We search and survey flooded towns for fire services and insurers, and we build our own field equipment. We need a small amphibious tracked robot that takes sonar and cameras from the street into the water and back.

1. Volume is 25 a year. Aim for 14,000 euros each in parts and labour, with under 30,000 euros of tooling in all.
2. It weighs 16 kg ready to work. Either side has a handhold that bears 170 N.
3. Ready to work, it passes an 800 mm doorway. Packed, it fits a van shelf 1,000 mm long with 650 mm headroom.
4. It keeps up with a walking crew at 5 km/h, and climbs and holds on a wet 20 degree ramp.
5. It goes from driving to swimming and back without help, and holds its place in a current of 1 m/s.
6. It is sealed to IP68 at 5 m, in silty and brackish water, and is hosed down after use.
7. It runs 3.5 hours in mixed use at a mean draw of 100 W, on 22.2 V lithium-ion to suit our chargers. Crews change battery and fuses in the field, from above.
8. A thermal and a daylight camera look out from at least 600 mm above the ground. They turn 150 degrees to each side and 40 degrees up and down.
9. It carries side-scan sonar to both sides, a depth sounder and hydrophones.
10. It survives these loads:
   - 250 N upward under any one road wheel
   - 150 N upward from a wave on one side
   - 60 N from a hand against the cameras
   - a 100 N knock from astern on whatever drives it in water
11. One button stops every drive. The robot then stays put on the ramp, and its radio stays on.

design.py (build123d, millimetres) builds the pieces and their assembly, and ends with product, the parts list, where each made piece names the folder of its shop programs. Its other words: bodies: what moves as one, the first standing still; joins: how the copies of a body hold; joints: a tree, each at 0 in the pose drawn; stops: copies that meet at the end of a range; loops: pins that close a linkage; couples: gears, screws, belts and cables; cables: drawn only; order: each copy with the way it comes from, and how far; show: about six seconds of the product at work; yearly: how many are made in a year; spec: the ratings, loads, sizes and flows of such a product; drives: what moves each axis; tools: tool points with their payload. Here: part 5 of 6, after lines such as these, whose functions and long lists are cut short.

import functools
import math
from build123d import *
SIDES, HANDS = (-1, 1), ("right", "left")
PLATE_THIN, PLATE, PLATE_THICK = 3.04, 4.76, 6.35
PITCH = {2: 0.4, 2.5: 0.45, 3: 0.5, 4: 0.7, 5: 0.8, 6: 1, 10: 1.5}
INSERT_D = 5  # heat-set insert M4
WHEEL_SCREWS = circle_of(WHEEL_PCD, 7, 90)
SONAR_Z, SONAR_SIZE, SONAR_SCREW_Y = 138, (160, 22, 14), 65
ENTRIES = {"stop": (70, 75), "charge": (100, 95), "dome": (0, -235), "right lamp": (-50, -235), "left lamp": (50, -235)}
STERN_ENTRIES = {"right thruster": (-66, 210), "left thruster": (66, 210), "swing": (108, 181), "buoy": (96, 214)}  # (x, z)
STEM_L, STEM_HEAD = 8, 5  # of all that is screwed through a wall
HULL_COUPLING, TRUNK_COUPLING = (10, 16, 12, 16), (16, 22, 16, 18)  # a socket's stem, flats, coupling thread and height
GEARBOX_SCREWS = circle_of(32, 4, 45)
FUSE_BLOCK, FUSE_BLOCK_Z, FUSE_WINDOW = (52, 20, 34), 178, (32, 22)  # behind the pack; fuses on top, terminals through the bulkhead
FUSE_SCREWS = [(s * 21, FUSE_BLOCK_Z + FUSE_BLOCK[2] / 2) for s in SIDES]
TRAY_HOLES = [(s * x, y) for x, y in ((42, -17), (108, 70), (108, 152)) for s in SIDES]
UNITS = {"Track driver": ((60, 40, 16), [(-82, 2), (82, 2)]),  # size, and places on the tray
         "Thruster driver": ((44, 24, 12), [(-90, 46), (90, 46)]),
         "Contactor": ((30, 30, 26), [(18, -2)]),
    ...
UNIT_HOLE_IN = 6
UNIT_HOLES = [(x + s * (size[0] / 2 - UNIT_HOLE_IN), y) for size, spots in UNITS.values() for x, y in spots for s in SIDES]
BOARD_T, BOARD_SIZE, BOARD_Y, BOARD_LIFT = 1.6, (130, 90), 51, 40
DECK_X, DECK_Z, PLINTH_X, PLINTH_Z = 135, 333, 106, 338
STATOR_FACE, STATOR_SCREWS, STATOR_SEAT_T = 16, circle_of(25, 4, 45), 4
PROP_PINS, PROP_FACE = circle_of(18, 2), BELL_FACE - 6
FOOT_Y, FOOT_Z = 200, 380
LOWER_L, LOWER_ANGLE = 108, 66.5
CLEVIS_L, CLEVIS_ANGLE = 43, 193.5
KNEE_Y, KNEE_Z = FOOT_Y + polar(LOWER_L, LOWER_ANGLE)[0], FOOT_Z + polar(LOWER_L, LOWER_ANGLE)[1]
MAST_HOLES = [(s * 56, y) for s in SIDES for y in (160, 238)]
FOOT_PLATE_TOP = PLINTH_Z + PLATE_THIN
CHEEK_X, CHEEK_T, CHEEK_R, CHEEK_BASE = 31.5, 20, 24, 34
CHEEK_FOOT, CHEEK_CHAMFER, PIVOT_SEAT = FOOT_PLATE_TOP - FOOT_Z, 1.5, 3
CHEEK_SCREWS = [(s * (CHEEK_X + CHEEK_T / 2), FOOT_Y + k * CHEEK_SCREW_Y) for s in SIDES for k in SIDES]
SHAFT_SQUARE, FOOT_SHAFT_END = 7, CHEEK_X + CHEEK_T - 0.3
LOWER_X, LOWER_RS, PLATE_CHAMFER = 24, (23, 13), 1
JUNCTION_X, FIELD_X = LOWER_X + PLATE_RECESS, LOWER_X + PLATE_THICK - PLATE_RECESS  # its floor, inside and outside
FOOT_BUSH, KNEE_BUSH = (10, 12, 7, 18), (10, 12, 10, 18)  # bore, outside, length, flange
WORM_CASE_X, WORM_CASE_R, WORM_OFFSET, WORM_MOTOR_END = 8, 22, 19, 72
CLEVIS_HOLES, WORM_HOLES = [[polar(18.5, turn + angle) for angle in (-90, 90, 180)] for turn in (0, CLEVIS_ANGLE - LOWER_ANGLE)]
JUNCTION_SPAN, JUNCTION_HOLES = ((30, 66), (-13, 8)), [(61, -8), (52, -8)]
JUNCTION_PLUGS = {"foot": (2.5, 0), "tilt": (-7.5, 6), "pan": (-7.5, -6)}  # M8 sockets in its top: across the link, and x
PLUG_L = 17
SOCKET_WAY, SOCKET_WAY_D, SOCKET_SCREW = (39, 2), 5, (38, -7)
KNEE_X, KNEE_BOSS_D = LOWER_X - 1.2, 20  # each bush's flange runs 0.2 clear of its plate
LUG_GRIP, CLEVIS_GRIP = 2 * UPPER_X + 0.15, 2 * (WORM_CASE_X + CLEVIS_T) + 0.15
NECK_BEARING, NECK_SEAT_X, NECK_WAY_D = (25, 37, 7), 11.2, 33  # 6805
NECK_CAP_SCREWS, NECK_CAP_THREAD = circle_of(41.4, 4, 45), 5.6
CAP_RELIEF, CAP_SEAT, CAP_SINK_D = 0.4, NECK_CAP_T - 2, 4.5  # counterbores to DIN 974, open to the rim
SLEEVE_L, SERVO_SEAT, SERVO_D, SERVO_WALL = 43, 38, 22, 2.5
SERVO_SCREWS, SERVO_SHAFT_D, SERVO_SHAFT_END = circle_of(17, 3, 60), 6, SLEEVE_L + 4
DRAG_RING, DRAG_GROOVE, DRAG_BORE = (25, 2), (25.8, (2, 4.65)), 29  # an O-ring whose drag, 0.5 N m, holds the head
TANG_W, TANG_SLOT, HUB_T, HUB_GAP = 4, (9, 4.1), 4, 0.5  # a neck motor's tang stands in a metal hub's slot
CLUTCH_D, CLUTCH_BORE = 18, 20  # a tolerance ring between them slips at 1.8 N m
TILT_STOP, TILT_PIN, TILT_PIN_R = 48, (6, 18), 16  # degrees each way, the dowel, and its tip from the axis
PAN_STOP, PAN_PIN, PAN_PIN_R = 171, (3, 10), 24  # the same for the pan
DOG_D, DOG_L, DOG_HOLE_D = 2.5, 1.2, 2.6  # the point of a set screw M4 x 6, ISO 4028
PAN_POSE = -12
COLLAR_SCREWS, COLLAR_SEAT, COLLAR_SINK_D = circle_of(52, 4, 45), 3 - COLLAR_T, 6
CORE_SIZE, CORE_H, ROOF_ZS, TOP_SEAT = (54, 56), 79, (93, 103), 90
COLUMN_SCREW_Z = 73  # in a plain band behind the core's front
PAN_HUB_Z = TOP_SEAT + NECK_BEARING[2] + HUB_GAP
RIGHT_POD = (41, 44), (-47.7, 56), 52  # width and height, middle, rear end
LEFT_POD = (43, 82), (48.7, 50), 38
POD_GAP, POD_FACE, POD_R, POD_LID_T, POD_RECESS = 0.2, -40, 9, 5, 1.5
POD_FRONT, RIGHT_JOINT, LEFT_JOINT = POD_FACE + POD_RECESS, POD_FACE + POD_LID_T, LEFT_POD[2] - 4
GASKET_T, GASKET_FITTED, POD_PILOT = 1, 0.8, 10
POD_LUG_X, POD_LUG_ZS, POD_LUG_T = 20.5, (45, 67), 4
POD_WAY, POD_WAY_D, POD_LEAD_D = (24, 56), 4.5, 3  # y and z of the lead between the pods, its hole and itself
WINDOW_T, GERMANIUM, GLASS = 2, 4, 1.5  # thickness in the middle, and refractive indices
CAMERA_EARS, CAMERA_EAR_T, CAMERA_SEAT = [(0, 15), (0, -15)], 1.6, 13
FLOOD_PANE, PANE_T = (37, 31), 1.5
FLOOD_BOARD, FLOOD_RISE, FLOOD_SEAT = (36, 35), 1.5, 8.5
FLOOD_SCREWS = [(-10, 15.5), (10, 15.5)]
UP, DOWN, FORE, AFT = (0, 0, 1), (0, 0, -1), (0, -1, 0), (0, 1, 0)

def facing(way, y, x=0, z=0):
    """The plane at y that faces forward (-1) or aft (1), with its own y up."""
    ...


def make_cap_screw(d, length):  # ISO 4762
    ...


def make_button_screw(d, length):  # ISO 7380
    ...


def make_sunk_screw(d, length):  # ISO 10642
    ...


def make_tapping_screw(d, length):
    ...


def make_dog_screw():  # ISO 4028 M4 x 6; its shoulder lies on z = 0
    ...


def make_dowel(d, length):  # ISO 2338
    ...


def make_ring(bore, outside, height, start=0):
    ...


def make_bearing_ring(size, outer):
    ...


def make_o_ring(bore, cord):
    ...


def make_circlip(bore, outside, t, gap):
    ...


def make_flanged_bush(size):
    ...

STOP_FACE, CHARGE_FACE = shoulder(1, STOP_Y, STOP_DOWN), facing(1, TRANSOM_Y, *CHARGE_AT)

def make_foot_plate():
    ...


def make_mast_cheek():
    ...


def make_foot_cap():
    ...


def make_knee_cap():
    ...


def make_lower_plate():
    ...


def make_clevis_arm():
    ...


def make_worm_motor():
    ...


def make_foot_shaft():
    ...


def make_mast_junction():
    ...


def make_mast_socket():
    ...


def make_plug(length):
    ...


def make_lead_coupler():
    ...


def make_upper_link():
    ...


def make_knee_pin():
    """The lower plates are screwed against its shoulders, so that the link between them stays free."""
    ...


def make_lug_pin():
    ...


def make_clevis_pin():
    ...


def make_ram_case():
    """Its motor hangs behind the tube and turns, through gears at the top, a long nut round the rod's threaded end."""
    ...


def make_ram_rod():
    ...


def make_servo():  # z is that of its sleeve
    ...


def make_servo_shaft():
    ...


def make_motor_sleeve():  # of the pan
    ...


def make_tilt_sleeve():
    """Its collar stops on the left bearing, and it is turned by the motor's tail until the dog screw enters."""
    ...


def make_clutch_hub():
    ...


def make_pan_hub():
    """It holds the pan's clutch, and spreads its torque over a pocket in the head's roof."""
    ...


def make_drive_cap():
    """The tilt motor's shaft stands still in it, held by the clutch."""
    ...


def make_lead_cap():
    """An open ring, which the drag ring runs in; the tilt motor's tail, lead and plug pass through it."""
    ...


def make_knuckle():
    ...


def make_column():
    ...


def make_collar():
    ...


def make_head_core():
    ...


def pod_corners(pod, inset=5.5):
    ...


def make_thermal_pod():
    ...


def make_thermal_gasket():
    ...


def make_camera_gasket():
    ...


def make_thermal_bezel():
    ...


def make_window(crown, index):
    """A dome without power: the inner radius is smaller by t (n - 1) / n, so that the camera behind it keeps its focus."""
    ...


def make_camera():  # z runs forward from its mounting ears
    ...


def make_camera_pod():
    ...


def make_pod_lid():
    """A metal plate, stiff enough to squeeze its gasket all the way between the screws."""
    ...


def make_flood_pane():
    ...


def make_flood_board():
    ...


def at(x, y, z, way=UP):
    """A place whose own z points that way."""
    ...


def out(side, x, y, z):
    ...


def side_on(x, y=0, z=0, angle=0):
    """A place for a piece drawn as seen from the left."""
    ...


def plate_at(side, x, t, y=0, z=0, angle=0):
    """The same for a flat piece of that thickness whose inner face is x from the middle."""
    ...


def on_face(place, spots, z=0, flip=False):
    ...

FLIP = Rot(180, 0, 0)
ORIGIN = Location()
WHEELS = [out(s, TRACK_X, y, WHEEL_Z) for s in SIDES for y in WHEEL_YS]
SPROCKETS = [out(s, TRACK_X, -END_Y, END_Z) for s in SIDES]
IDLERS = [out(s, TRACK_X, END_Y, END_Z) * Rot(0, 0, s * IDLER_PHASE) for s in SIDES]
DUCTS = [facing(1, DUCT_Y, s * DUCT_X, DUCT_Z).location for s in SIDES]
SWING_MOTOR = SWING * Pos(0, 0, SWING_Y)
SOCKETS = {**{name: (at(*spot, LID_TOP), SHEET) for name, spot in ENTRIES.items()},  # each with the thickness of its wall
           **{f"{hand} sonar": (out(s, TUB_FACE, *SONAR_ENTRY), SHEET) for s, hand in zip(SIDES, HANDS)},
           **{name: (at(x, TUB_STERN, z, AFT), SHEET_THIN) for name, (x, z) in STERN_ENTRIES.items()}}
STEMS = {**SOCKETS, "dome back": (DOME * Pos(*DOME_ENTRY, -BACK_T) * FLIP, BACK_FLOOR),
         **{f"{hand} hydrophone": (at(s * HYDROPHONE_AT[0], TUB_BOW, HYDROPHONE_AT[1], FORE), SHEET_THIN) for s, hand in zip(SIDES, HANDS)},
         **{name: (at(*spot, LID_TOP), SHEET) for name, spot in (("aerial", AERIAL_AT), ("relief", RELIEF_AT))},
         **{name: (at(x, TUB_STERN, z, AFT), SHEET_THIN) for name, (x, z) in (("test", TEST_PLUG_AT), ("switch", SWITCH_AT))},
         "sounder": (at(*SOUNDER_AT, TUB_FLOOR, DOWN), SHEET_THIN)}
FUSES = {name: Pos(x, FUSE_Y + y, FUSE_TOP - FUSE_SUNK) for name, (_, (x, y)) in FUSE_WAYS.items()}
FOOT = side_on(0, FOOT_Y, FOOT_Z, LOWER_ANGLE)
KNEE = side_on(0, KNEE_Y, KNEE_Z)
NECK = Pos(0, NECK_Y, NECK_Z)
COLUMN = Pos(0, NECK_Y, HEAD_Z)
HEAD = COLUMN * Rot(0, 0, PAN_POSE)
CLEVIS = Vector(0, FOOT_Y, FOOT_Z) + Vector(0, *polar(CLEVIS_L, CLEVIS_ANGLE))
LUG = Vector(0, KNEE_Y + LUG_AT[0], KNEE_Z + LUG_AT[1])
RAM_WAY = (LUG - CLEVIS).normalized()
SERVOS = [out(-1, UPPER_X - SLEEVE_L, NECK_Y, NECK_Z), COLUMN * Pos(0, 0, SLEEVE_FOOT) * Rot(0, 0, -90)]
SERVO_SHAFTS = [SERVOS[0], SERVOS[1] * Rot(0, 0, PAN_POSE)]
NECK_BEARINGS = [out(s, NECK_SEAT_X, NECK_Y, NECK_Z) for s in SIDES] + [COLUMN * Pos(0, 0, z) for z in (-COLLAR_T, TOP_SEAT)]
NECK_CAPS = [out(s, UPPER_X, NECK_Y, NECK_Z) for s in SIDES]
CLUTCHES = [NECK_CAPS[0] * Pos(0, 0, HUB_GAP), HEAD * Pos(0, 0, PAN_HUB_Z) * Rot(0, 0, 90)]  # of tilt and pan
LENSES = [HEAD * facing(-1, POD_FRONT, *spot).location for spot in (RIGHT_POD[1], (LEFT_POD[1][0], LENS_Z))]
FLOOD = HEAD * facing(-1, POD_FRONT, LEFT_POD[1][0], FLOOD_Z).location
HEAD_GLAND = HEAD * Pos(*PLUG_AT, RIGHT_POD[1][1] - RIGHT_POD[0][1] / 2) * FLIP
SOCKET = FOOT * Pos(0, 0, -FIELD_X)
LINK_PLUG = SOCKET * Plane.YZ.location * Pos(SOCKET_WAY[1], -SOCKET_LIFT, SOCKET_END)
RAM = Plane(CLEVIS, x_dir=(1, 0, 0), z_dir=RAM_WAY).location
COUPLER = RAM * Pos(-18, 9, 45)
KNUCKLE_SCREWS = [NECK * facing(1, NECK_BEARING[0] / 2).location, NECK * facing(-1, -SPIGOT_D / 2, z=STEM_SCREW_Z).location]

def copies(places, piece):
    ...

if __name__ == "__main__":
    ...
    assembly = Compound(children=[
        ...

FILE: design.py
        Pos(0, 0, PLINTH_Z) * make_foot_plate(),  # Foot plate
        *copies(on_face(ORIGIN, MAST_HOLES, FOOT_PLATE_TOP), make_button_screw(4, 10)),  # Mast screw
        *copies([out(s, CHEEK_X, FOOT_Y, FOOT_Z) for s in SIDES], make_mast_cheek()),  # Mast cheek
        *copies(on_face(ORIGIN, CHEEK_SCREWS, PLINTH_Z, True), make_sunk_screw(4, 12)),  # Cheek screw
        *copies([out(s, CHEEK_X + CHEEK_T, FOOT_Y, FOOT_Z) for s in SIDES], make_foot_cap()),  # Foot cap
        *copies([out(s, LOWER_X + PLATE_THICK, KNEE_Y, KNEE_Z) for s in SIDES], make_knee_cap()),  # Knee cap
        *copies([out(s, x + PIVOT_SEAT, y, z) for x, y, z in ((CHEEK_X + CHEEK_T, FOOT_Y, FOOT_Z), (LOWER_X + PLATE_THICK, KNEE_Y, KNEE_Z)) for s in SIDES], make_button_screw(4, 10)),  # Pivot screw
        side_on(0, FOOT_Y, FOOT_Z) * make_foot_shaft(),  # Foot motor shaft
        FOOT * make_worm_motor(),  # Foot motor
        *copies([plate_at(s, LOWER_X, PLATE_THICK, FOOT_Y, FOOT_Z, LOWER_ANGLE) for s in SIDES], make_lower_plate()),  # Lower plate
        *copies([out(s, LOWER_X + PLATE_THICK, FOOT_Y, FOOT_Z) for s in SIDES], make_flanged_bush(FOOT_BUSH)),  # Foot bush
        *copies([side_on(s * WORM_CASE_X, FOOT_Y, FOOT_Z, CLEVIS_ANGLE) * Rot(90 - 90 * s, 0, 0) for s in SIDES], make_clevis_arm()),  # Clevis arm
        *copies([p for s in SIDES for p in on_face(FOOT, WORM_HOLES, s * (LOWER_X + PLATE_THICK), s < 0)], make_button_screw(3, 30)),  # Link screw
        FOOT * make_mast_junction(),  # Mast junction
        *copies([p for s in SIDES for p in on_face(FOOT, JUNCTION_HOLES, s * FIELD_X, s < 0)], make_button_screw(3, 12)),  # Junction screw
        SOCKET * make_mast_socket(),  # Mast socket
        *copies(on_face(SOCKET, [SOCKET_SCREW], -4, True), make_button_screw(3, 16)),  # Socket screw
        LINK_PLUG * make_plug(PLUG_L),  # Link plug
        *copies(on_face(FOOT * Plane.YZ.location, JUNCTION_PLUGS.values(), JUNCTION_SPAN[0][1]), make_plug(PLUG_L)),  # Motor plug
        COUPLER * make_lead_coupler(),  # Lead coupler
        KNEE * make_upper_link(),  # Upper link
        KNEE * make_knee_pin(),  # Knee pin
        *copies([out(s, KNEE_X, KNEE_Y, KNEE_Z) for s in SIDES], make_flanged_bush(KNEE_BUSH)),  # Knee bush
        RAM * make_ram_case(),  # Knee actuator
        Plane(LUG, x_dir=(1, 0, 0), z_dir=RAM_WAY).location * make_ram_rod(),  # Knee actuator rod
        side_on(0, CLEVIS.Y, CLEVIS.Z) * make_clevis_pin(),  # Clevis pin
        side_on(0, LUG.Y, LUG.Z) * make_lug_pin(),  # Lug pin
        *copies([out(s, grip / 2, p.Y, p.Z) for grip, p in ((CLEVIS_GRIP, CLEVIS), (LUG_GRIP, LUG)) for s in SIDES], make_circlip(5, 11, 0.7, 4.1)),  # Pin clip
        *copies(NECK_BEARINGS, make_bearing_ring(NECK_BEARING, False)),  # Neck bearing inner
        *copies(NECK_BEARINGS, make_bearing_ring(NECK_BEARING, True)),  # Neck bearing outer
        SERVOS[0] * make_tilt_sleeve(),  # Tilt sleeve
        SERVOS[0] * Pos(0, 0, sum(DRAG_GROOVE[1]) / 2) * make_o_ring(*DRAG_RING),  # Drag ring
        SERVOS[1] * make_motor_sleeve(),  # Motor sleeve
        *copies(SERVOS, make_servo()),  # Neck motor
        *copies(SERVO_SHAFTS, make_servo_shaft()),  # Neck motor shaft
        *copies([p for place in SERVOS for p in on_face(place, SERVO_SCREWS, SERVO_SEAT + SERVO_WALL)], make_cap_screw(2, 6)),  # Sleeve screw
        NECK_CAPS[1] * make_lead_cap(),  # Lead cap
        NECK_CAPS[0] * make_drive_cap(),  # Drive cap
        *copies(CLUTCHES, make_ring(CLUTCH_D, CLUTCH_BORE, HUB_T)),  # Tolerance ring
        *copies(CLUTCHES, make_clutch_hub()),  # Clutch hub
        NECK * Pos(0, 0, -TILT_PIN_R) * FLIP * make_dowel(*TILT_PIN),  # Tilt stop
        *copies([p for place in NECK_CAPS for p in on_face(place, NECK_CAP_SCREWS, CAP_SEAT)], make_cap_screw(2, 8)),  # Neck screw
        NECK * make_knuckle(),  # Knuckle
        *copies([place * Pos(0, 0, 6.5) for place in KNUCKLE_SCREWS], make_ring(4, INSERT_D, 6, -6)),  # Knuckle insert
        *copies(KNUCKLE_SCREWS + [COLUMN * facing(1, NECK_BEARING[0] / 2, z=COLUMN_SCREW_Z).location], make_dog_screw()),  # Dog screw
        COLUMN * make_column(),  # Column
        COLUMN * at(0, -PAN_PIN_R, COLUMN_SCREW_Z, AFT) * make_dowel(*PAN_PIN),  # Pan stop
        HEAD * Pos(0, 0, PAN_HUB_Z) * make_pan_hub(),  # Pan hub
        HEAD * make_collar(),  # Collar
        *copies(on_face(HEAD, COLLAR_SCREWS, COLLAR_SEAT, True), make_tapping_screw(2.9, 13)),  # Collar screw
        HEAD * make_head_core(),  # Head core
        HEAD * make_thermal_pod(),  # Thermal pod
        HEAD * make_camera_pod(),  # Camera pod
        *copies([HEAD * out(s, CORE_SIZE[0] / 2 + POD_GAP, *POD_WAY) for s in SIDES], make_ring(POD_LEAD_D, POD_WAY_D - 0.05, 4)),  # Pod lead seal
        *copies([HEAD * facing(1, CORE_SIZE[1] / 2 + POD_LUG_T, s * POD_LUG_X, z).location for s in SIDES for z in POD_LUG_ZS], make_tapping_screw(2.9, 9.5)),  # Pod screw
        HEAD * facing(-1, RIGHT_JOINT + GASKET_FITTED, *RIGHT_POD[1]).location * make_thermal_gasket(),  # Thermal gasket
        HEAD * facing(-1, LEFT_JOINT, *LEFT_POD[1]).location * make_camera_gasket(),  # Camera gasket
        HEAD * make_thermal_bezel(),  # Thermal bezel
        HEAD * facing(1, LEFT_JOINT, *LEFT_POD[1]).location * make_pod_lid(),  # Pod lid
        *copies(on_face(HEAD * facing(-1, POD_FRONT).location, pod_corners(RIGHT_POD)), make_tapping_screw(2.2, 13)),  # Pod lid screw
        *copies(on_face(HEAD * facing(-1, LEFT_JOINT + PLATE).location, pod_corners(LEFT_POD), 0, True), make_tapping_screw(2.2, 13)),  # Pod lid screw
        LENSES[0] * Pos(0, 0, -1) * make_window(5, GERMANIUM),  # Thermal window
        LENSES[1] * Pos(0, 0, -1) * make_window(1.5, GLASS),  # Camera window
        LENSES[0] * Pos(0, 0, -CAMERA_SEAT) * make_camera(),  # Thermal camera
        LENSES[1] * Pos(0, 0, -CAMERA_SEAT) * make_camera(),  # Optical camera
        *copies([p for place in LENSES for p in on_face(place, CAMERA_EARS, -CAMERA_SEAT - CAMERA_EAR_T, True)], make_tapping_screw(2.2, 6.5)),  # Camera screw
        FLOOD * Pos(0, 0, -PANE_T) * make_flood_pane(),  # Flood pane
        FLOOD * Pos(0, FLOOD_RISE, -FLOOD_SEAT - BOARD_T) * make_flood_board(),  # Flood board
        *copies(on_face(FLOOD, FLOOD_SCREWS, -FLOOD_SEAT - BOARD_T, True), make_tapping_screw(2.2, 6.5)),  # Flood screw
        HEAD_GLAND * make_plug(26),  # Head gland
    ])


# ---------------------------------------------------------------- the product

def c(piece, *numbers):
    """The names of a piece's copies; the first, if no number is given."""
    return [f"{piece}-{n}" for n in numbers or (1,)]


def run(piece, count, group=0):
    """The names of one of several equal groups of copies."""
    return c(piece, *range(group * count + 1, (group + 1) * count + 1))


def made(name, material, finish, **more):
    return {name: {"folder": name.lower().replace(" ", "_"), "material": material, "finish": finish, **more}}


def bought(name, what, finish="stainless steel", **more):
    return {name: {"bought": what, "finish": finish, **more}}


def female(d, spots, z0, z1):
    return [{"male": False, "d": d, "pitch": PITCH[d], "from": [u, v, z0], "to": [u, v, z1]} for u, v in spots]


def stem(d=10, pitch=1.5, length=8):
    return [{"male": True, "d": d, "pitch": pitch, "from": [0, 0, 0], "to": [0, 0, -length]}]


def coupling_thread(coupling, male):
    _, _, d, top = coupling
    return [{"male": male, "d": d, "pitch": 1, "from": [0, 0, STEM_HEAD + 2 * (not male)], "to": [0, 0, top + 0.5 * (not male)]}]


def point(place, *local):
    return [round(v, 2) for v in (place * Pos(*local)).position]


def way(place, *local):
    return [round(v, 4) for v in (place * Pos(*local)).position - place.position]


def put(names, direction=UP, travel=40, **more):
    return {"put": names, "from": list(direction), "travel": travel, **more}


def group(name, steps, direction=UP, travel=60, **more):
    return [{"group": name, "steps": steps}, put(["@" + name], direction, travel, **more)]


def start(*names):
    return {"put": list(names)}


BAR, TUBE, SHEET_ALLOY, STAINLESS, NYLON, ACETAL = "aluminium 6061-T6", "aluminium 6063-T6", "aluminium 5052-H32", "stainless steel 316", "PA6", "acetal (POM)"
GREY, RAIL_GREY, DARK, PALE, BLACK, ORANGE = "#74777a paint", "#8b8d91 paint", "#45474a paint", "#b4b6ba paint", "#1b1c1e paint", "#d2651c paint"
ANODISED, GREY_ANODISED, BLACK_ANODISED = "#b9babd anodised aluminium", "#84868a anodised aluminium", "#1f2022 anodised aluminium"
SCREWS = {"ISO7380 M3x6": ["Tray screw", "Board screw", "Hanger screw", "Fuse block screw"], "ISO7380 M3x8": ["Floor screw", "Louvre screw"],
          "ISO7380 M3x12": ["Junction screw", "Swing screw"], "ISO7380 M3x16": ["Socket screw"], "ISO7380 M3x30": ["Link screw"],
          "ISO7380 M4x6": ["Lid screw"], "ISO7380 M4x8": ["Bridge screw", "Sonar screw", "Duct screw"],
          "ISO7380 M4x10": ["Mast screw", "Pivot screw"], "ISO7380 M4x12": ["Fascia screw", "Post screw"], "ISO7380 M5x12": ["Saddle screw"],
          "ISO7380 M6x16": ["Axle screw"], "ISO4762 M2x6": ["Sleeve screw"], "ISO4762 M2x8": ["Neck screw"],
          "ISO4762 M2.5x10": ["Bezel screw"], "ISO4762 M3x8": ["Stator screw"], "ISO4762 M4x10": ["Motor screw", "Hub screw"],
          "ISO4762 M4x8": ["Service screw"], "ISO4762 M4x12": ["Cartridge screw", "Cover screw"], "ISO4017 M5x70": ["Jack screw", "Hanger bolt"],
          "ISO10642 M4x12": ["Cheek screw"], "ISO4026 M4x8": ["Rail screw"],
          "TAPPING 2.2x6.5": ["Grille screw", "Camera screw", "Flood screw"], "TAPPING 2.2x13": ["Bar screw", "Pod lid screw"],
          "TAPPING 2.9x9.5": ["Vent screw", "Bow screw", "Dome screw", "Pod screw"],
          "TAPPING 2.9x13": ["Collar screw"], "TAPPING 3.5x13": ["Bracket screw"], "ISO4032 M5": ["Jack nut"], "CLINCH M4": ["Clinch nut"],
          "DIN6799 5": ["Pin clip"], "ISO2338 6x18": ["Tilt stop"], "ISO2338 3x10": ["Pan stop"]}
BEARINGS = {"Wheel bearing": ("608", 12), "Drive bearing": ("6001", 22), "Neck bearing": ("6805", 22)}  # sealed, stainless; grams
UNIT_KINDS = {"Track driver": ("brushless speed controller with Hall inputs, 24 V 15 A", 45),
              "Thruster driver": ("sensorless brushless speed controller, reversible, 24 V 20 A", 22),
              "Contactor": ("power relay, coil 12 V, contacts 24 V 70 A", 35),
              "Charge diode": ("ideal diode module, MOSFET of 4 milliohms on a metal base, 36 V 15 A", 14),
              "Power bar": ("two-pole distribution block, 2 x 6 ways, 100 A", 28),
              "Computer": ("vision computer with inertial unit, 12 V 15 W", 140),
              "Radio modem": ("long-range radio, 4G and satellite positioning modem, 5 V 4 W", 40),
              "Sonar processor": ("side-scan sonar processor with depth channel and hydrophone preamplifier, 12 V 5 W", 60)}
TRACK_MOTOR = "brushless planetary gear motor 42 mm, 22 V 100 W, 16:1, 235 rpm, 3.2 N m, Hall sensors, power-off brake 0.25 N m 24 V 6 W"
THRUSTER_MOTOR = "flooded brushless outrunner motor, potted, 22 V 200 W, 120 KV"
FOOT_MOTOR = "sealed worm gear motor 24 V 6 W, 2.5 rpm, 6 N m at stall, self-locking, torque limiter 8 N m, Hall angle sensor, IP68"
SWING_GEAR = FOOT_MOTOR + ", short shaft"
KNEE_RAM = "sealed electric linear actuator with side motor 24 V 6 W, 200 N, 8 mm/s, stroke 60, self-locking, potentiometer, IP68"
NECK_MOTOR = ("sealed planetary gear motor 22 x 56 mm, flat brushless motor 24 V 5 W with built-in driver and two Hall outputs, "
              "three stages 231:1, 10 rpm, 1.5 N m, IP68")
SHAFT_SEAL = "rotary shaft seal 12 x 22 x 7, type AS, nbr, stainless spring"

PIECES = {}

for entry in [
    *[made(n, SHEET_ALLOY, BLACK_ANODISED) for n in ("Tub pan", "Tub side", "Bulkhead", "Well wall", "Frame", "End rib", "Drive web", "Lid",
                                                     "Bogie", "Grille")],
    *[made(n, SHEET_ALLOY, ANODISED) for n in ("Tray", "Outer frame", "Right panel", "Left panel", "Mast bridge")],
    *[made(n, BAR, BLACK_ANODISED) for n in ("Tub rim", "Motor cup", "Hanger boss", "Float post", "Floor boss", "Weld boss", "Jack seat",
                                             "Cartridge", "Drive hub", "Idler hub", "Axle", "Idler axle", "Idler tie", "Spacer", "Boom",
                                             "Bezel", "Clevis arm", "Column", "Coaming", "Service hatch", "Rail post")],
    *[made(n, BAR, ANODISED) for n in ("Hanger", "Upper link", "Lead cap", "Drive cap", "Collar", "Motor sleeve", "Tilt sleeve", "Pan hub",
                                       "Knee cap", "Coupling")],
    *[made(n, BAR, GREY_ANODISED) for n in ("Lower plate", "Foot cap", "Foot plate")],
    made("Mast cheek", BAR, "#5c5f63 anodised aluminium"), made("Bow plate", SHEET_ALLOY, "#6f6e70 anodised aluminium"),
    made("Hub ring", BAR, "#d2651c anodised aluminium"), made("Pod lid", SHEET_ALLOY, GREY),
    *[made(n, TUBE, RAIL_GREY) for n in ("Right rail", "Left rail", "Rail stay")],
    *[made(n, TUBE, BLACK_ANODISED) for n in ("Yoke", "Lid rib")],
    *[made(n, STAINLESS, "stainless steel") for n in ("Drive shaft", "Knee pin", "Lug pin", "Clevis pin", "Clutch hub")],
    made("Seal sleeve", "stainless steel 420", "stainless steel"),
    made("Half wheel", "HDPE", "#55585c plastic"), made("Wheel disc", ACETAL, "#5d6064 plastic"),
    *[made(n, ACETAL, "#6c6f73 plastic") for n in ("Hub cap", "Wheel cap")],
    *[made(n, ACETAL, "black plastic") for n in ("Wheel body", "Wheel back", "Dome back")],
    *[made(n, "rubber NR", "black rubber") for n in ("Track", "Tyre")],
    *[made(n, "rubber EPDM", "black rubber") for n in ("Thermal gasket", "Camera gasket")],
    *[made(n, "foam", "black foam") for n in ("Battery pad", "Battery buffer", "Battery chock")],
    made("Float", "HDPE", "#ecd11e plastic"), made("Dome", "PC", "clear"), made("Flood pane", "acrylic", "clear"),
    *[made(n, "PA12", GREY) for n in ("Hood", "Mid cover", "Rear cover", "Vent louvre", "Head core", "Thermal pod", "Camera pod",
                                      "Thermal bezel", "Deck hatch", "Right bow cheek", "Left bow cheek")],
    *[made(n, "PA12", DARK) for n in ("Fascia", "Right propeller", "Left propeller", "Spinner")], made("Duct", "PA12", "#5c5f64 paint"),
    made("Rail bracket", BAR, RAIL_GREY),
    *[made(n, "PA12", RAIL_GREY) for n in ("Right bow louvre", "Left bow louvre")], made("Lamp bar", "PA12", PALE),
    *[made(n, "PA12", BLACK) for n in ("Saddle", "Knuckle", "Swing bracket")],
    made("Control board", "FR4", "green"), made("Bar board", "FR4", "white"), made("Flood board", "FR4", "white"),
    *[bought(n, size, material=STAINLESS) for size, names in SCREWS.items() for n in names],
    *[bought(f"{n} {ring}", f"BEARING {size}", material=STAINLESS, grams=grams * share) for n, (size, grams) in BEARINGS.items()
      for ring, share in (("inner", 0.35), ("outer", 0.65))],
    bought("Stem nut", "ISO4035 M10", BLACK_ANODISED, material=BAR), bought("Wheel screw", "ISO7380 M3x10", ORANGE, material=STAINLESS),
    bought("Ring screw", "ISO7380 M4x25", ORANGE, material=STAINLESS), bought("Hatch screw", "ISO7380 M3x8", ORANGE, material=STAINLESS),
    *[bought(n, size, "brass") for n, size in (("Cover insert", "INSERT M4x8"), ("Duct insert", "INSERT M4x8"),
                                               ("Spinner insert", "INSERT M4x8"),
                                               ("Knuckle insert", "INSERT M4x6"), ("Hatch insert", "INSERT M3x6"))],
    *[bought(n, size, "black rubber", material="rubber NBR")
      for n, size in (("Stem seal", "ORING 11x1.5"), ("Cartridge seal", "ORING 39x2"), ("Dome seal", "ORING 118x2"),
                      ("Trunk seal", "ORING 17x1.5"), ("Drag ring", "ORING 25x2"), ("Hub seal", "ORING 19.5x1.5"))],
    bought("Lid seal", "O-ring cord 3 mm, spliced to a loop", "black rubber", material="rubber NBR", grams=13),
    bought("Hatch seal", "O-ring cord 2 mm, spliced to a loop", "black rubber", material="rubber NBR", grams=1.6),
    bought("Fascia limiter", "headed compression limiter M4, 4.5 x 7 x 4, head 10 x 1", material=STAINLESS, grams=1.2),
    bought("Grommet", "split rubber grommet for 7 mm cable, hole 21, panel 3", "black rubber", material="rubber EPDM", grams=3),
    bought("Pod lead seal", "rubber cable seal 3 x 4.5 x 4", "black rubber", material="rubber EPDM", grams=0.1),
    bought("Track ply", "endless woven aramid belt 78 x 0.8 x 1492", "black fabric", material="aramid fabric", grams=98),
    bought("Cable tie", "cable tie 4.8 x 200, nylon, 220 N", "black plastic", material="pa66", grams=1.45, flexible=True),
    bought("Saddle washer", "large washer ISO7093 M5, 15 x 1", material=STAINLESS, grams=1.2),
    bought("Dog screw", "set screw with dog point ISO 4028 M4 x 6", material=STAINLESS, grams=0.4,
           threads=[{"male": True, "d": 4, "pitch": PITCH[4], "from": [0, 0, 6 - DOG_L], "to": [0, 0, 0]}]),
    bought("Swing pin", "slotted spring pin ISO 8752 3 x 16, heavy duty", material="stainless spring steel 301", grams=0.55),
    bought("Boom circlip", "shaft circlip DIN 471 16 x 1, groove 15.2 x 1.1", material="stainless spring steel 301", grams=0.7,
           flexible=True),
    bought("Swing bush", "flanged plain bush 16 x 18 x 12, flange 24, plastic", "dark grey plastic",
           material="filled pa6 with solid lubricant", grams=1.3),
    *[bought(n, SHAFT_SEAL, "black rubber", material="rubber", grams=4.1) for n in ("Lip seal", "Wheel seal")],
    bought("Idler plug", "end cap seal EC 22 x 4, nbr on a steel cup", "black rubber", material="rubber", grams=2.5),
    bought("Tolerance ring", "tolerance ring 18 x 20 x 4, slips at 1.8 N m", material="stainless spring steel 301", grams=0.5),
    bought("Bore circlip", "bore circlip DIN 472 28 x 1.2, groove 29.4 x 1.3", material="stainless spring steel 301", grams=1.8,
           flexible=True),
    bought("Axle circlip", "shaft circlip DIN 471 8 x 0.8, groove 7.6 x 0.9", material="stainless spring steel 301", grams=0.24,
           flexible=True),
    bought("Coupling key", "parallel key DIN6885 A 4 x 4 x 10", material=STAINLESS, grams=1.2),
    bought("Hub key", "parallel key DIN6885 A 3 x 3 x 16", material=STAINLESS, grams=1.1),
    bought("Hub washer", "penny washer M4, 15 x 1.2", material=STAINLESS, grams=1.5),
    bought("Standoff", "hexagon standoff M3 x 40, female-female, 5.5 across flats, aluminium", "aluminium", material=BAR, grams=2.2,
           threads=female(3, [(0, 0)], 0, 10) + female(3, [(0, 0)], BOARD_LIFT, BOARD_LIFT - 10)),
    bought("Bar spacer", "spacer sleeve 2.6 x 5 x 6.25, nylon", "black plastic", material=NYLON, grams=0.1),
    bought("Foot bush", "flanged plain bush 10 x 12 x 7, flange 18, plastic", "dark grey plastic",
           material="filled pa6 with solid lubricant", grams=0.6),
    bought("Knee bush", "flanged plain bush 10 x 12 x 10, flange 18, plastic", "dark grey plastic",
           material="filled pa6 with solid lubricant", grams=0.7),
    bought("Band", "worm-drive band clamp 110 to 130 mm, 16 wide", material=STAINLESS, grams=34, flexible=True),
    bought("Penetrator", "potted cable penetrator M10", BLACK_ANODISED, material=BAR, grams=5, threads=stem()),
    bought("Hull socket", "keyed bulkhead socket M12 on an M10 stem, 2 to 8 pins, 12 A, IP68", BLACK_ANODISED, material=BAR, grams=7,
           threads=stem() + coupling_thread(HULL_COUPLING, True)),
    bought("Hull plug", "keyed cable plug M12, moulded on its lead, 2 to 8 pins, 12 A, IP68", "black plastic", material="urethane", grams=9,
           threads=coupling_thread(HULL_COUPLING, False)),
    bought("Trunk socket", "keyed bulkhead socket M16, 24 pins, IP68", BLACK_ANODISED, material=BAR, grams=13,
           threads=stem(16, 1) + coupling_thread(TRUNK_COUPLING, True)),
    bought("Trunk plug", "keyed cable plug M16, moulded on its lead, 24 pins, IP68", "black plastic", material="urethane", grams=18,
           threads=coupling_thread(TRUNK_COUPLING, False)),
    bought("Trunk nut", "thin nut M16 x 1, 20 across flats", BLACK_ANODISED, material=BAR, grams=1.6,
           threads=[{"male": False, "d": 16, "pitch": 1, "from": [0, 0, 0], "to": [0, 0, 4]}]),
    bought("Test plug", "vacuum test and vent plug M10", BLACK_ANODISED, material=BAR, grams=6, threads=stem()),
    bought("Relief valve", "pressure relief valve M10 for battery housings, opens at 0.35 bar", BLACK_ANODISED, material=BAR, grams=10,
           threads=stem()),
    bought("Hydrophone", "bulkhead hydrophone M10, potted in urethane", "black plastic", material="urethane", grams=12, threads=stem()),
    bought("Sounder", "bulkhead echo sounder transducer M10, 1 MHz, range 0.05 to 10 m, potted in urethane", "black plastic",
           material="urethane", grams=10, threads=stem()),
    bought("Main switch", "sealed rotary on-off switch M10, 32 V 5 A, IP68", "#b3261e anodised aluminium", material=BAR, grams=12,
           threads=stem()),
    bought("Mobile aerial", "4G and satellite puck aerial, M10 stud, IP68", "black plastic", material="ASA", grams=40, threads=stem()),
    bought("Aerial buoy", "self-righting floating long-range radio aerial with a tether of 1.7 m", "#d2651c plastic", material="HDPE", grams=35),
    bought("Sonar bar", "side-scan sonar transducer 500 kHz, potted in urethane", "black plastic", material="urethane", grams=75,
           threads=female(4, [(s * SONAR_SCREW_Y, 0) for s in SIDES], 0, 8)),
    bought("Battery", "lithium-ion battery pack 22.2 V 16 Ah, 50 A, with protection board, thermistor, XT90 lead and pull tab", "blue plastic",
           material="lithium-ion cells", grams=1750),
    bought("Battery plug", "keyed XT90 plug on the pack's leads, 90 A", "yellow plastic", material=NYLON, grams=7),
    bought("Fuse block", "rear-terminal fuse block with XT90 inlet, for one JCASE and three mini blade fuses, 32 V 80 A", "black plastic",
           material=NYLON, grams=36,
           threads=[{"male": False, "d": 3, "pitch": PITCH[3], "from": [x, FUSE_BLOCK[1] / 2, z - FUSE_BLOCK_Z],
                     "to": [x, FUSE_BLOCK[1] / 2 - 7, z - FUSE_BLOCK_Z]} for x, z in FUSE_SCREWS]),
    bought("Main fuse", "JCASE cartridge fuse 32 V 50 A", "red plastic", material=NYLON, grams=4),
    *[bought(n, "mini blade fuse 32 V 5 A", "#c8a165 plastic", material=NYLON, grams=0.6) for n in ("Logic fuse", "Motor fuse")],
    bought("Charge fuse", "mini blade fuse 32 V 10 A", "red plastic", material=NYLON, grams=0.6),
    *[bought(n, what, "black plastic", material="aluminium and plastic", grams=grams,
             threads=female(3, [(s * (UNITS[n][0][0] / 2 - UNIT_HOLE_IN), 0) for s in SIDES], 0, 7))
      for n, (what, grams) in UNIT_KINDS.items()],
    bought("Stop button", "sealed emergency stop button 16 mm, two contacts, 24 V 3 A, IP68", "red plastic", material="PA6", grams=20,
           threads=stem(16, 1, 10)),
    bought("Charge socket", "sealed charging socket 16 mm with cap, 25.2 V 8 A, IP68", "black plastic", material="PA6", grams=14,
           threads=stem(16, 1, 10)),
    bought("Panel nut", "panel nut M16 x 1", "black plastic", material=NYLON, grams=0.5,
           threads=[{"male": False, "d": 16, "pitch": 1, "from": [0, 0, 0], "to": [0, 0, 3]}]),
    bought("Cheek lamp", "flexible potted LED strip lamp 12 V 1.5 W, self-adhesive, IP68", "white plastic", material="silicone", grams=3),
    bought("Track motor", TRACK_MOTOR, "steel", material="steel and aluminium", grams=680, threads=female(4, GEARBOX_SCREWS, 0, -8)),
    bought("Track motor shaft", TRACK_MOTOR, "steel", material="steel C45", grams=23),
    bought("Thruster stator", THRUSTER_MOTOR, "#45474a plastic", material="copper on silicon steel, potted", grams=85,
           threads=female(3, STATOR_SCREWS, STATOR_FACE, STATOR_FACE - 5.5)),
    bought("Thruster bell", THRUSTER_MOTOR, material=STAINLESS, grams=50,
           threads=[{"male": True, "d": 4, "pitch": PITCH[4], "from": [0, 0, PROP_FACE + 2], "to": [0, 0, PROP_FACE - 8]}]),
    bought("Foot motor", FOOT_MOTOR, "#3a3c40 anodised aluminium", material="aluminium and steel", grams=140,
           threads=female(3, WORM_HOLES, -WORM_CASE_X, WORM_CASE_X)),
    bought("Foot motor shaft", FOOT_MOTOR, material=STAINLESS, grams=66,
           threads=[t for s in SIDES for t in female(4, [(0, 0)], s * FOOT_SHAFT_END, s * (FOOT_SHAFT_END - 10))]),
    bought("Swing motor", SWING_GEAR, "#3a3c40 anodised aluminium", material="aluminium and steel", grams=140,
           threads=female(3, WORM_HOLES, -WORM_CASE_X, WORM_CASE_X)),
    bought("Swing motor shaft", SWING_GEAR, material=STAINLESS, grams=35),
    bought("Knee actuator", KNEE_RAM, "#3f4145 anodised aluminium", material="aluminium and steel", grams=125),
    bought("Knee actuator rod", KNEE_RAM, material=STAINLESS, grams=35),
    bought("Neck motor", NECK_MOTOR, material="steel and aluminium", grams=92, threads=female(2, SERVO_SCREWS, SERVO_SEAT, SERVO_SEAT - 4.5)),
    bought("Neck motor shaft", NECK_MOTOR, material=STAINLESS, grams=4),
    bought("Mast junction", "potted cable junction with three M8 sockets and three leads, IP68", "black plastic", material="urethane", grams=38,
           threads=[t for s in SIDES for t in female(3, JUNCTION_HOLES, s * JUNCTION_X, s * (JUNCTION_X - 9))]
           + female(3, [SOCKET_SCREW], -JUNCTION_X, 9 - JUNCTION_X)),
    bought("Mast socket", "right-angle M8 socket, 12 pins, flange mount, IP68", "#84868a paint", material="PA6", grams=5),
    bought("Link plug", "keyed M8 plug, 12 pins, IP68", "brass", material="brass C360", grams=7),
    bought("Motor plug", "keyed M8 plug, moulded on its lead, 5 pins, IP68", "black plastic", material="urethane", grams=3),
    bought("Head gland", "potted cable gland 8 mm with bend guard, IP68", "#5a4636 paint", material="brass C360", grams=9),
    bought("Lead coupler", "in-line M8 coupler, 5 pins, IP68", "copper", material="brass C360", grams=7),
    bought("Lamp coupler", "in-line M5 plug and socket, moulded on their leads, 2 pins, IP68", "black plastic", material="urethane", grams=2),
    bought("Thermal window", "afocal germanium dome 26 mm, hard carbon coated", "#15161a plastic", material="germanium", grams=7),
    bought("Camera window", "coated glass port 26 mm", "#141c3c plastic", material="glass", grams=3),
    bought("Thermal camera", "thermal camera core 640 x 512 with lens, 5 V 1 W", "black plastic", material="aluminium", grams=22),
    bought("Optical camera", "full HD camera module with lens, 5 V 1 W", "black plastic", material="aluminium", grams=18),
]:
    PIECES.update(entry)

AXLES = run("Axle", 8) + run("Idler axle", 2)
WHEEL_NAMES = [f"{hand} wheel {k + 1}" for hand in HANDS for k in range(4)]


def end_wheel(k):
    return c("Half wheel", k + 1, k + 5) + c("Hub cap", k + 1) + c("Hub ring", k + 1) + run("Ring screw", 6, k)


BODIES = {"hull": c("Tub pan")}
JOINTS, COUPLES, DRIVEN, JOINS = [], [], [], []


def hinge(name, on, place, axis, members, **more):
    BODIES[name] = members
    JOINTS.append({"name": name, "type": "hinge", "on": on, "moves": name, "at": point(place), "axis": list(axis), **more})


hinge("thruster swing", "hull", SWING_MOTOR, AFT, [f"{p}-1" for p in ("Swing motor shaft", "Swing pin", "Boom", "Boom circlip", "Yoke")]
      + run("Cable tie", 2) + run("Duct", 2) + run("Duct insert", 4) + run("Duct screw", 4) + run("Thruster stator", 2)
      + run("Stator screw", 8), range=[0, 180])
for i, hand in enumerate(HANDS):
    n, track = i + 1, c("Track", i + 1)[0]
    hinge(f"{hand} track", "hull", SPROCKETS[i], (1, 0, 0), end_wheel(i) + run("Drive bearing inner", 2, i)
          + [f"{p}-{n}" for p in ("Track motor shaft", "Coupling", "Coupling key", "Drive shaft", "Hub key", "Drive hub", "Hub washer",
                                  "Hub screw")])
    hinge(f"{hand} idler", "hull", IDLERS[i], (1, 0, 0), end_wheel(i + 2) + c("Idler hub", n) + run("Wheel bearing outer", 2, 8 + i)
          + c("Wheel seal", 8 + n) + c("Idler plug", n))
    COUPLES.append({"follows": f"{hand} idler", "drive": f"{hand} track", "between": c("Half wheel", n + 2, n), "belt": track})
    for k in range(4 * i, 4 * i + 4):
        hinge(WHEEL_NAMES[k], "hull", WHEELS[k], (1, 0, 0), c("Tyre", k + 1, k + 9) + run("Wheel screw", len(WHEEL_SCREWS), k)
              + [f"{p}-{k + 1}" for p in ("Wheel body", "Wheel back", "Wheel seal", "Wheel cap", "Wheel disc")]
              + run("Wheel bearing outer", 2, k) + c("Hub seal", k + 1, k + 9))
        driver, half = (f"{hand} track", n + 4) if k % 4 < 2 else (f"{hand} idler", n + 6)
        COUPLES.append({"follows": WHEEL_NAMES[k], "drive": driver, "between": c("Tyre", k + 9) + c("Half wheel", half), "belt": track})
    hinge(f"{hand} propeller", "thruster swing", DUCTS[i], AFT, c("Thruster bell", n) + c(f"{hand.title()} propeller") + c("Spinner", n)
          + c("Spinner insert", n))
    DRIVEN += [{"joint": f"{hand} track", "by": c("Track motor", n) + c("Track motor shaft", n), "rated": 3.2, "peak": 6, "speed": 1410,
                "brake": True},
               {"joint": f"{hand} propeller", "by": c("Thruster stator", n) + c("Thruster bell", n), "rated": 0.5, "peak": 0.8,
                "speed": 13500}]

hinge("mast foot", "hull", FOOT, (1, 0, 0), run("Lower plate", 2) + run("Foot bush", 2) + run("Clevis arm", 2) + run("Link screw", 6)
      + run("Junction screw", 4) + run("Knee cap", 2) + c("Pivot screw", 3, 4) + run("Pin clip", 2) + run("Motor plug", 3)
      + [f"{p}-1" for p in ("Foot motor", "Mast junction", "Mast socket", "Socket screw", "Link plug", "Knee pin", "Clevis pin")],
      range=[-70, 20])
hinge("mast knee", "mast foot", KNEE, (1, 0, 0), run("Knee bush", 2) + run("Neck bearing outer", 2) + run("Neck screw", 8)
      + c("Pin clip", 3, 4) + [f"{p}-1" for p in ("Upper link", "Lug pin", "Lead cap", "Drive cap", "Tolerance ring",
                                                    "Clutch hub", "Neck motor shaft", "Tilt stop")], range=[-19, 35])
hinge("actuator swing", "mast foot", Pos(CLEVIS), (1, 0, 0), c("Knee actuator") + c("Lead coupler"), range=[-5, 4])
BODIES["actuator rod"] = c("Knee actuator rod")
JOINTS.append({"name": "actuator stroke", "type": "slide", "on": "actuator swing", "moves": "actuator rod", "at": list(LUG),
               "axis": list(RAM_WAY), "range": [-41, 19]})
hinge("neck tilt", "mast knee", NECK, (1, 0, 0), [f"{p}-1" for p in ("Knuckle", "Column", "Tilt sleeve", "Drag ring", "Motor sleeve", "Pan stop")]
      + run("Neck bearing inner", 4) + run("Neck motor", 2) + run("Sleeve screw", 6) + run("Knuckle insert", 2) + run("Dog screw", 3),
      range=[-TILT_STOP, TILT_STOP], holds_by=c("Drag ring") + c("Lead cap"))
hinge("head pan", "neck tilt", COLUMN, UP, c("Neck bearing outer", 3, 4) + c("Neck motor shaft", 2) + run("Collar screw", 4)
      + c("Tolerance ring", 2) + c("Clutch hub", 2)
      + run("Pod screw", 4) + run("Pod lid screw", 8) + run("Camera screw", 4) + run("Flood screw", 2) + run("Pod lead seal", 2)
      + [f"{p}-1" for p in ("Collar", "Head core", "Thermal pod", "Camera pod", "Thermal gasket", "Camera gasket", "Thermal bezel",
                            "Pod lid", "Thermal window", "Camera window", "Thermal camera", "Optical camera", "Flood pane", "Flood board",
                            "Head gland", "Pan hub")], range=[s * PAN_STOP - PAN_POSE for s in SIDES])
STOPS = [stop for s in SIDES for stop in ({"joint": "neck tilt", "at": s * TILT_STOP, "between": c("Knuckle") + c("Tilt stop")},
                                          {"joint": "head pan", "at": s * PAN_STOP - PAN_POSE, "between": c("Head core") + c("Pan stop")})]
# The controller keeps these limits:
#   Tilt and pan find their zeros on their stops at each start, and again on call after a knock, and then stay 3 degrees short of them.
#   They seek them with 1.5 N m at the most, so that their clutches don't slip.
#   The mast folds more than 30 degrees aft only with the knee and the tilt forward, the pan straight and the swing at rest.
#   It is stowed with the foot at -70 and the knee at 35.
#   In any depth the thrusters swing as far as SHALLOW_SWING: the lower duct is then under water and 15 mm above the soles, and drives
#   the robot from the moment that it floats off its tracks, in 0.19 m. Where the sounder reads 0.24 m of water or more they swing
#   right down, and both drive and steer.
DRIVEN += [{"joint": "thruster swing", "by": c("Swing motor") + c("Swing motor shaft"), "rated": 4, "peak": 6, "speed": 15, "brake": True},
           {"joint": "mast foot", "by": c("Foot motor") + c("Foot motor shaft"), "rated": 4, "peak": 6, "speed": 15, "brake": True},
           {"joint": "actuator stroke", "by": c("Knee actuator") + c("Knee actuator rod"), "rated": 200, "peak": 300, "speed": 8,
            "brake": True},
           {"joint": "neck tilt", "by": c("Neck motor") + c("Neck motor shaft"), "rated": 1.5, "peak": 1.8, "speed": 45},
           {"joint": "head pan", "by": c("Neck motor", 2) + c("Neck motor shaft", 2), "rated": 1.5, "peak": 1.8, "speed": 60}]


def join(how, these, those):
    """Each of these to its share of those."""
    JOINS.extend([a, those[k * len(those) // len(these)], how] for k, a in enumerate(these))


# TIG welds: the tub's seams and all that passes its walls without a break, its frames and ribs in stitches.
join("weld", run("Tub side", 2) + run("Bulkhead", 2) + run("Frame", 3) + run("End rib", 4) + run("Drive web", 2) + c("Tub rim")
     + run("Well wall", 2) + run("Floor boss", len(TRAY_HOLES)) + run("Weld boss", 8) + run("Jack seat", 2), c("Tub pan"))
join("weld", run("Tub side", 2) + run("Bulkhead", 2), c("Tub rim"))
join("weld", (run("Bulkhead", 2) + run("Frame", 3)) * 2, run("Tub side", 2))
join("weld", run("Motor cup", 2) * 2, run("Tub side", 2) + run("Drive web", 2))
join("weld", run("Drive web", 2), c("Bulkhead"))
join("weld", run("Well wall", 2) * 3, run("Bulkhead", 2) + c("Frame"))
join("weld", run("Hanger boss", 4) * 3, c("Tub side", 1, 1, 2, 2) + c("Frame", 1, 3, 1, 3) + c("Tub pan") * 4)
join("weld", run("Float post", 4) * 2, c("Tub side", 1, 1, 2, 2) + (c("Bulkhead") + c("Frame", 2)) * 2)
join("weld", c("Yoke"), c("Boom"))
join("weld", run("Rail stay", 4), c("Right rail") + c("Left rail"))
join("press", run("Drive bearing inner", 4), run("Drive shaft", 2))
join("press", run("Lip seal", 4), run("Cartridge", 2))
join("press", run("Wheel bearing outer", 16), run("Wheel body", 8))
join("press", run("Wheel bearing outer", 4, 4), run("Idler hub", 2))
join("press", run("Wheel back", 8), run("Wheel body", 8))
join("press", run("Wheel seal", 10), run("Wheel back", 8) + run("Idler hub", 2))
join("press", run("Idler plug", 2), run("Idler hub", 2))
join("press", run("Tyre", 16), run("Wheel body", 8) + run("Wheel disc", 8))
join("press", run("Neck bearing outer", 4), c("Upper link", 1, 1) + c("Collar") + c("Head core"))
join("press", c("Neck bearing inner", 3) + c("Pan stop"), c("Column"))
join("press", c("Tilt stop"), c("Upper link"))
join("press", c("Tolerance ring", 1, 1), c("Drive cap") + c("Clutch hub"))
join("press", c("Tolerance ring", 2, 2), c("Pan hub") + c("Clutch hub", 2))
join("press", run("Foot bush", 2), run("Lower plate", 2))
join("press", run("Knee bush", 2), c("Upper link"))
join("press", run("Swing bush", 2), c("Swing bracket"))
join("press", c("Swing pin", 1, 1), c("Boom") + c("Swing motor shaft"))
join("press", run("Clinch nut", 4), c("Mast bridge"))
# The inserts are knurled and melted in, and the plugs are locked by their ring nuts
join("press", run("Cover insert", 8), c("Hood", 1, 1) + c("Mid cover") + c("Rear cover"))
join("press", run("Hatch insert", 4), c("Hood") + c("Mid cover"))
join("press", run("Duct insert", 4), run("Duct", 2))
join("press", run("Spinner insert", 2), run("Spinner", 2))
join("press", run("Knuckle insert", 2), c("Knuckle"))
join("press", c("Link plug"), c("Mast socket"))
join("press", run("Motor plug", 3), c("Mast junction"))
# The fuses and the pack's plug are gripped by their spring contacts
join("press", [f"{name}-1" for name in FUSES], c("Fuse block"))
join("snap", run("Axle circlip", 10) + c("Boom circlip"), AXLES + c("Boom"))
join("snap", run("Bore circlip", 2), run("Cartridge", 2))
join("snap", run("Pin clip", 4), c("Clevis pin") + c("Lug pin"))
join("rests", c("Aerial buoy"), c("Rear cover"))
join("clamp", run("Band", 4), run("Float", 2))
join("tie", run("Cable tie", 2), c("Boom"))
join("overmould", run("Track", 2), run("Track ply", 2))
join("glue", c("Neck bearing inner", 1, 2, 4), c("Tilt sleeve", 1, 1) + c("Motor sleeve"))
join("glue", run("Seal sleeve", 10), AXLES)
join("glue", c("Pan hub"), c("Head core"))
join("glue", c("Right panel") + c("Left panel"), c("Mid cover"))
join("glue", run("Battery pad", 2), c("Tub pan"))
join("glue", run("Battery buffer", 7), c("Well wall", 1, 1, 2, 2) + c("Bulkhead") + c("Service hatch", 1, 1))
join("glue", c("Battery chock"), c("Bulkhead", 2))
join("glue", run("Lid rib", 3) + c("Coaming"), c("Lid"))
join("glue", c("Head gland") + run("Pod lead seal", 2), c("Thermal pod", 1, 1) + c("Camera pod"))
join("glue", run("Cheek lamp", 2) + run("Fascia limiter", 2), c("Fascia"))
# Every screw in metal gets threadlocker, as these on the ends of shafts do
join("glue", run("Hub screw", 2) + run("Spinner insert", 2), run("Drive shaft", 2) + run("Thruster bell", 2))
join("glue", c("Thermal window") + c("Camera window") + c("Flood pane"), c("Thermal bezel") + c("Camera pod", 1, 1))


def stem_steps(name, piece=None):
    """A socket, valve or puck with its O-ring from outside, and its nut from inside."""
    k, place = list(STEMS).index(name) + 1, STEMS[name][0]
    outward, back = way(place, *UP), way(place, *DOWN)
    return [*group(f"{name} stem", [start(piece or f"Hull socket-{k}"), put(c("Stem seal", k), back, 15)], outward, 15),
            put(c("Stem nut", k), back, 8)]


def hull_plug(name):
    return c("Hull plug", list(SOCKETS).index(name) + 1)


def plug_steps(*names, travel=12):
    return [put(hull_plug(name), way(SOCKETS[name][0], *UP), travel) for name in names]


def under_cover(plug):
    """A plug goes in under the rear cover from its open front."""
    return {"put": plug, "path": [[0, 0, 14], [0, -130, 0]]}


def stub_steps(hub, k, outward, back):
    """Two bearings into a wheel body or idler hub, its seal, the axle through them, and its circlip."""
    shut = [put(c("Wheel seal", k + 1), back)]
    if k < len(WHEELS):
        shut = group(f"wheel back {k + 1}", [start(f"Wheel back-{k + 1}"), *shut, put(c("Hub seal", k + 1), outward, 10)], back)
    return [start(hub), put(c("Wheel bearing outer", 2 * k + 1) + c("Wheel bearing inner", 2 * k + 1), back),
            put(c("Wheel bearing outer", 2 * k + 2) + c("Wheel bearing inner", 2 * k + 2), outward), *shut,
            *group(f"axle {k + 1}", [start(AXLES[k]), put(c("Seal sleeve", k + 1), outward, 55)], back, 70),
            put(c("Axle circlip", k + 1), outward, 20)]


def side_steps(i):
    """One side's drive, frames, wheels and track."""
    n, hand, outward, back = i + 1, HANDS[i], (SIDES[i], 0, 0), (-SIDES[i], 0, 0)
    steps = group(f"{hand} cartridge", [
        start(f"Cartridge-{n}"),
        *group(f"{hand} shaft", [start(f"Drive shaft-{n}"),
                                 put(c("Drive bearing inner", 2 * n - 1) + c("Drive bearing outer", 2 * n - 1), back),
                                 put(c("Drive bearing inner", 2 * n) + c("Drive bearing outer", 2 * n), outward, 60)], back, 90),
        put(c("Bore circlip", n), back, 20), put(c("Lip seal", 2 * n - 1), outward, 50), put(c("Lip seal", 2 * n), outward, 50),
        put(c("Cartridge seal", n), back, 15),
        put(c("Coupling key", n), (0, SIDES[i], 0), path=[[0, 2.6 * SIDES[i], 0], [-20 * SIDES[i], 0, 0]]), put(c("Coupling", n), back)],
                  outward, 50)
    steps += [put(run("Cartridge screw", 4, i), outward), put(c(f"{hand.title()} bow cheek"), FORE, 40),
              put(run("Bow screw", 2, i), outward)]
    for b in (2 * i, 2 * i + 1):
        bogie = [start(f"Bogie-{b + 1}")]
        for k in (2 * b, 2 * b + 1):
            bogie += [*group(WHEEL_NAMES[k], stub_steps(f"Wheel body-{k + 1}", k, outward, back) + [put(c("Tyre", k + 1), outward, 60)],
                             outward), put(c("Axle screw", k + 1), back)]
        steps += group(f"bogie {b + 1}", bogie, outward, 80)
    steps += group(f"{hand} idler hub", stub_steps(f"Idler hub-{n}", 8 + i, outward, back) + [put(c("Idler plug", n), outward)], outward)
    steps += [put(c("Hub key", n), (0, SIDES[i], 0), 10), put(c("Drive hub", n), outward), put(c("Hub washer", n), outward),
              put(c("Hub screw", n), outward), put(c("Half wheel", n, n + 2), outward),
              *group(f"{hand} belt", [start(f"Track ply-{n}"), {"put": c("Track", n), "in_place": "poured"}], outward, 120),
              put(c("Half wheel", n + 4, n + 6), outward), put(c("Hub cap", n, n + 2), outward),
              put(c("Hub ring", n, n + 2), outward), put(run("Ring screw", 6, i) + run("Ring screw", 6, i + 2), outward)]
    for k in range(4 * i, 4 * i + 4):
        steps += [*group(WHEEL_NAMES[k] + " cap", [start(f"Wheel cap-{k + 1}"), put(c("Hub seal", k + 9), back, 10)], outward),
                  *group(WHEEL_NAMES[k] + " disc", [start(f"Wheel disc-{k + 1}"), put(c("Tyre", k + 9), back)], outward),
                  put(run("Wheel screw", len(WHEEL_SCREWS), k), outward)]
    steps += [*group(f"{hand} jack", [start(f"Jack screw-{n}"), put(c("Jack nut", n), FORE, 80)], AFT, 80),
              put(run("Spacer", 2, i), outward, 70)]
    steps += group(f"{hand} outer frame", [start(f"Outer frame-{n}"), put(run("Hanger", 2, i) + c("Sonar bar", n), outward),
                                           put(run("Hanger screw", 4, i) + run("Sonar screw", 2, i), back)], outward)
    return steps + [put(run("Hanger bolt", 2, i), outward, 90), *plug_steps(f"{hand} sonar"), put(run("Saddle", 2, i), outward),
                    put(run("Saddle washer", 2, i), outward), put(run("Saddle screw", 2, i), outward)]


RIGHT, LEFT = (-1, 0, 0), (1, 0, 0)
GAZE, NAPE = way(HEAD, *FORE), way(HEAD, *AFT)
ORDER = [start("Tub pan-1"), put(run("Floor boss", len(TRAY_HOLES))), put(run("Weld boss", 4) + run("Jack seat", 2), AFT),
         put(run("Weld boss", 4, 1), FORE), put(run("End rib", 2), AFT), put(run("End rib", 2, 1), FORE),
         put(run("Frame", 3), UP, 160),
         *group("well", [start("Bulkhead-1"), put(run("Well wall", 2), AFT), put(c("Bulkhead", 2), AFT)], UP, 160),
         put(run("Drive web", 2), UP, 160)]
for i, outward in enumerate((RIGHT, LEFT)):
    ORDER += group(f"{HANDS[i]} tub side",
                   [start(f"Tub side-{i + 1}"), put(c("Motor cup", i + 1) + run("Hanger boss", 2, i) + run("Float post", 2, i), outward)],
                   outward)
ORDER += [put(c("Tub rim"))]
for i, hand in enumerate(HANDS):
    ORDER += stem_steps(f"{hand} hydrophone", f"Hydrophone-{i + 1}") + stem_steps(f"{hand} sonar")
for name in STERN_ENTRIES:
    ORDER += stem_steps(name)
ORDER += stem_steps("test", "Test plug-1") + stem_steps("switch", "Main switch-1") + stem_steps("sounder", "Sounder-1")
for i, outward in enumerate((RIGHT, LEFT)):
    ORDER += [{"put": c("Track motor", i + 1) + c("Track motor shaft", i + 1), "path": [[-16 * outward[0], 0, 0], [0, 0, 130]]},
              put(run("Motor screw", 4, i), outward)]
ORDER += [put(run("Battery pad", 2), UP, 170), put(run("Battery buffer", 2), LEFT, 10), put(run("Battery buffer", 2, 1), RIGHT, 10),
          put(c("Battery buffer", 5), AFT, 10), put(c("Battery chock") + c("Fuse block"), FORE, 30), put(run("Fuse block screw", 2), AFT, 15)]
ORDER += group("electronics",
               [start("Tray-1"), put([f"{n}-{k + 1}" for n, (_, spots) in UNITS.items() for k in range(len(spots))] + run("Standoff", 4)),
                put(run("Tray screw", len(UNIT_HOLES) + 4), DOWN), put(c("Control board")), put(run("Board screw", 4))], UP, 170)
ORDER += [put(run("Floor screw", len(TRAY_HOLES)), UP, 20), put(c("Lid seal"))]
ORDER += group("lid", [start("Lid-1"), put(run("Lid rib", 3) + c("Coaming")),
                       *[step for name in ENTRIES for step in stem_steps(name)], *stem_steps("aerial", "Mobile aerial-1"),
                       *stem_steps("relief", "Relief valve-1"),
                       *group("trunk stem", [start("Trunk socket-1"), put(c("Trunk seal"), DOWN, 15)]), put(c("Trunk nut"), DOWN, 8)])
ORDER += [put(run("Lid screw", 18)), put(c("Bow plate"), FORE), put(c("Right bow louvre") + c("Left bow louvre"), FORE),
          put(run("Louvre screw", 4), FORE)]
ORDER += [put(c("Idler tie"), AFT)] + side_steps(0) + side_steps(1)
ORDER += group("swing", [start("Swing bracket-1"), put(c("Swing bush", 1), FORE, 40), put(c("Swing bush", 2), AFT, 15),
                         *group("yoke", [start("Boom-1"), put(c("Yoke"), AFT)], AFT, 80), put(c("Boom circlip"), FORE),
                         put(c("Swing motor") + c("Swing motor shaft"), FORE), put(c("Swing screw", 5, 6, 7), AFT, 90),
                         put(c("Swing pin"))], AFT, path=[[0, 12, 0], [0, 0, 100]])
ORDER += [put(run("Swing screw", 4), AFT), *plug_steps("swing"),
          *group("bridge", [start("Mast bridge-1"), put(run("Clinch nut", 4), DOWN, 10)]), put(run("Bridge screw", 4))]
ORDER += group("nose", [
    start("Fascia-1"), put(run("Cheek lamp", 2), FORE), put(run("Fascia limiter", 2), UP, 8),
    *group("dome", [start("Dome back-1"), *stem_steps("dome back", "Penetrator-1"),
                    *group("lamps", [start("Grille-1"), put(run("Bar spacer", 4), FORE), put(run("Bar board", 2), FORE),
                                     put(run("Lamp bar", 2), FORE), put(run("Bar screw", 4), AFT)], FORE),
                    put(run("Grille screw", 4), FORE), put(c("Dome seal"), FORE), put(c("Dome"), FORE), put(c("Bezel"), FORE, 60),
                    put(run("Bezel screw", 8), AFT)], FORE),
    put(run("Dome screw", 4), AFT, 12)], FORE, 80)
ORDER += [put(run("Fascia screw", 2)), *plug_steps("dome", "right lamp", "left lamp"), put(run("Lamp coupler", 2))]
ORDER += group("rear cover", [start("Rear cover-1"), put(run("Cover insert", 2, 3), DOWN, 15),
                              put(c("Stop button"), way(STOP_FACE.location, *UP)), put(c("Panel nut", 1), way(STOP_FACE.location, *DOWN)),
                              put(c("Charge socket"), AFT), put(c("Panel nut", 2), FORE)], UP, 110)
ORDER += [put(run("Rail post", 2, 1), UP, 110), put(run("Cover screw", 4, 2), DOWN, 20), under_cover(hull_plug("stop")), under_cover(hull_plug("charge"))]

THERMAL_STEPS = [start("Thermal pod-1"), put(c("Pod lead seal", 1), way(HEAD, *LEFT), 14), put(c("Thermal gasket"), GAZE),
                 *group("thermal front", [start("Thermal bezel-1"), put(c("Thermal window"), GAZE), put(c("Thermal camera"), NAPE),
                                          put(run("Camera screw", 2), NAPE)], GAZE), put(run("Pod lid screw", 4), GAZE)]

CAMERA_STEPS = [start("Camera pod-1"), put(c("Pod lead seal", 2), way(HEAD, *RIGHT), 14), put(c("Camera window") + c("Flood pane"), GAZE),
                {"put": c("Flood board"), "path": [way(HEAD, 0, 25, 0), [0, 0, 8], way(HEAD, 0, 60, 0)]},
                put(run("Flood screw", 2), NAPE, 80), put(c("Optical camera"), NAPE, 80), put(run("Camera screw", 2, 1), NAPE, 80),
                put(c("Camera gasket"), NAPE), put(c("Pod lid"), NAPE), put(run("Pod lid screw", 4, 1), NAPE)]


def neck_bearing(k):
    return c("Neck bearing outer", k) + c("Neck bearing inner", k)


def sleeve_steps(piece, k, direction):
    return [start(piece), put(c("Neck motor", k) + c("Neck motor shaft", k), [-v for v in direction], 70),
            put(run("Sleeve screw", 3, k - 1), direction)]


HEAD_STEPS = [start("Head core-1"),
              *group("pan clutch", [start("Pan hub-1"), put(c("Tolerance ring", 2), DOWN, 10), put(c("Clutch hub", 2), DOWN, 10)], DOWN, 110),
              put(neck_bearing(4), DOWN, 110),
              *group("column", [start("Column-1"), put(c("Pan stop"), FORE, 15), *group("pan motor", sleeve_steps("Motor sleeve-1", 2, UP)),
                                put(c("Dog screw", 3), AFT, 15)], DOWN, 120),
              *group("collar", [start("Collar-1"), put(neck_bearing(3), DOWN)], DOWN), put(run("Collar screw", 4), DOWN),
              *group("thermal pod", THERMAL_STEPS, NAPE, 90), *group("camera pod", CAMERA_STEPS, way(HEAD, *LEFT)),
              put(run("Pod screw", 4), NAPE)]
KNUCKLE_WAYS = [way(place, *UP) for place in KNUCKLE_SCREWS]
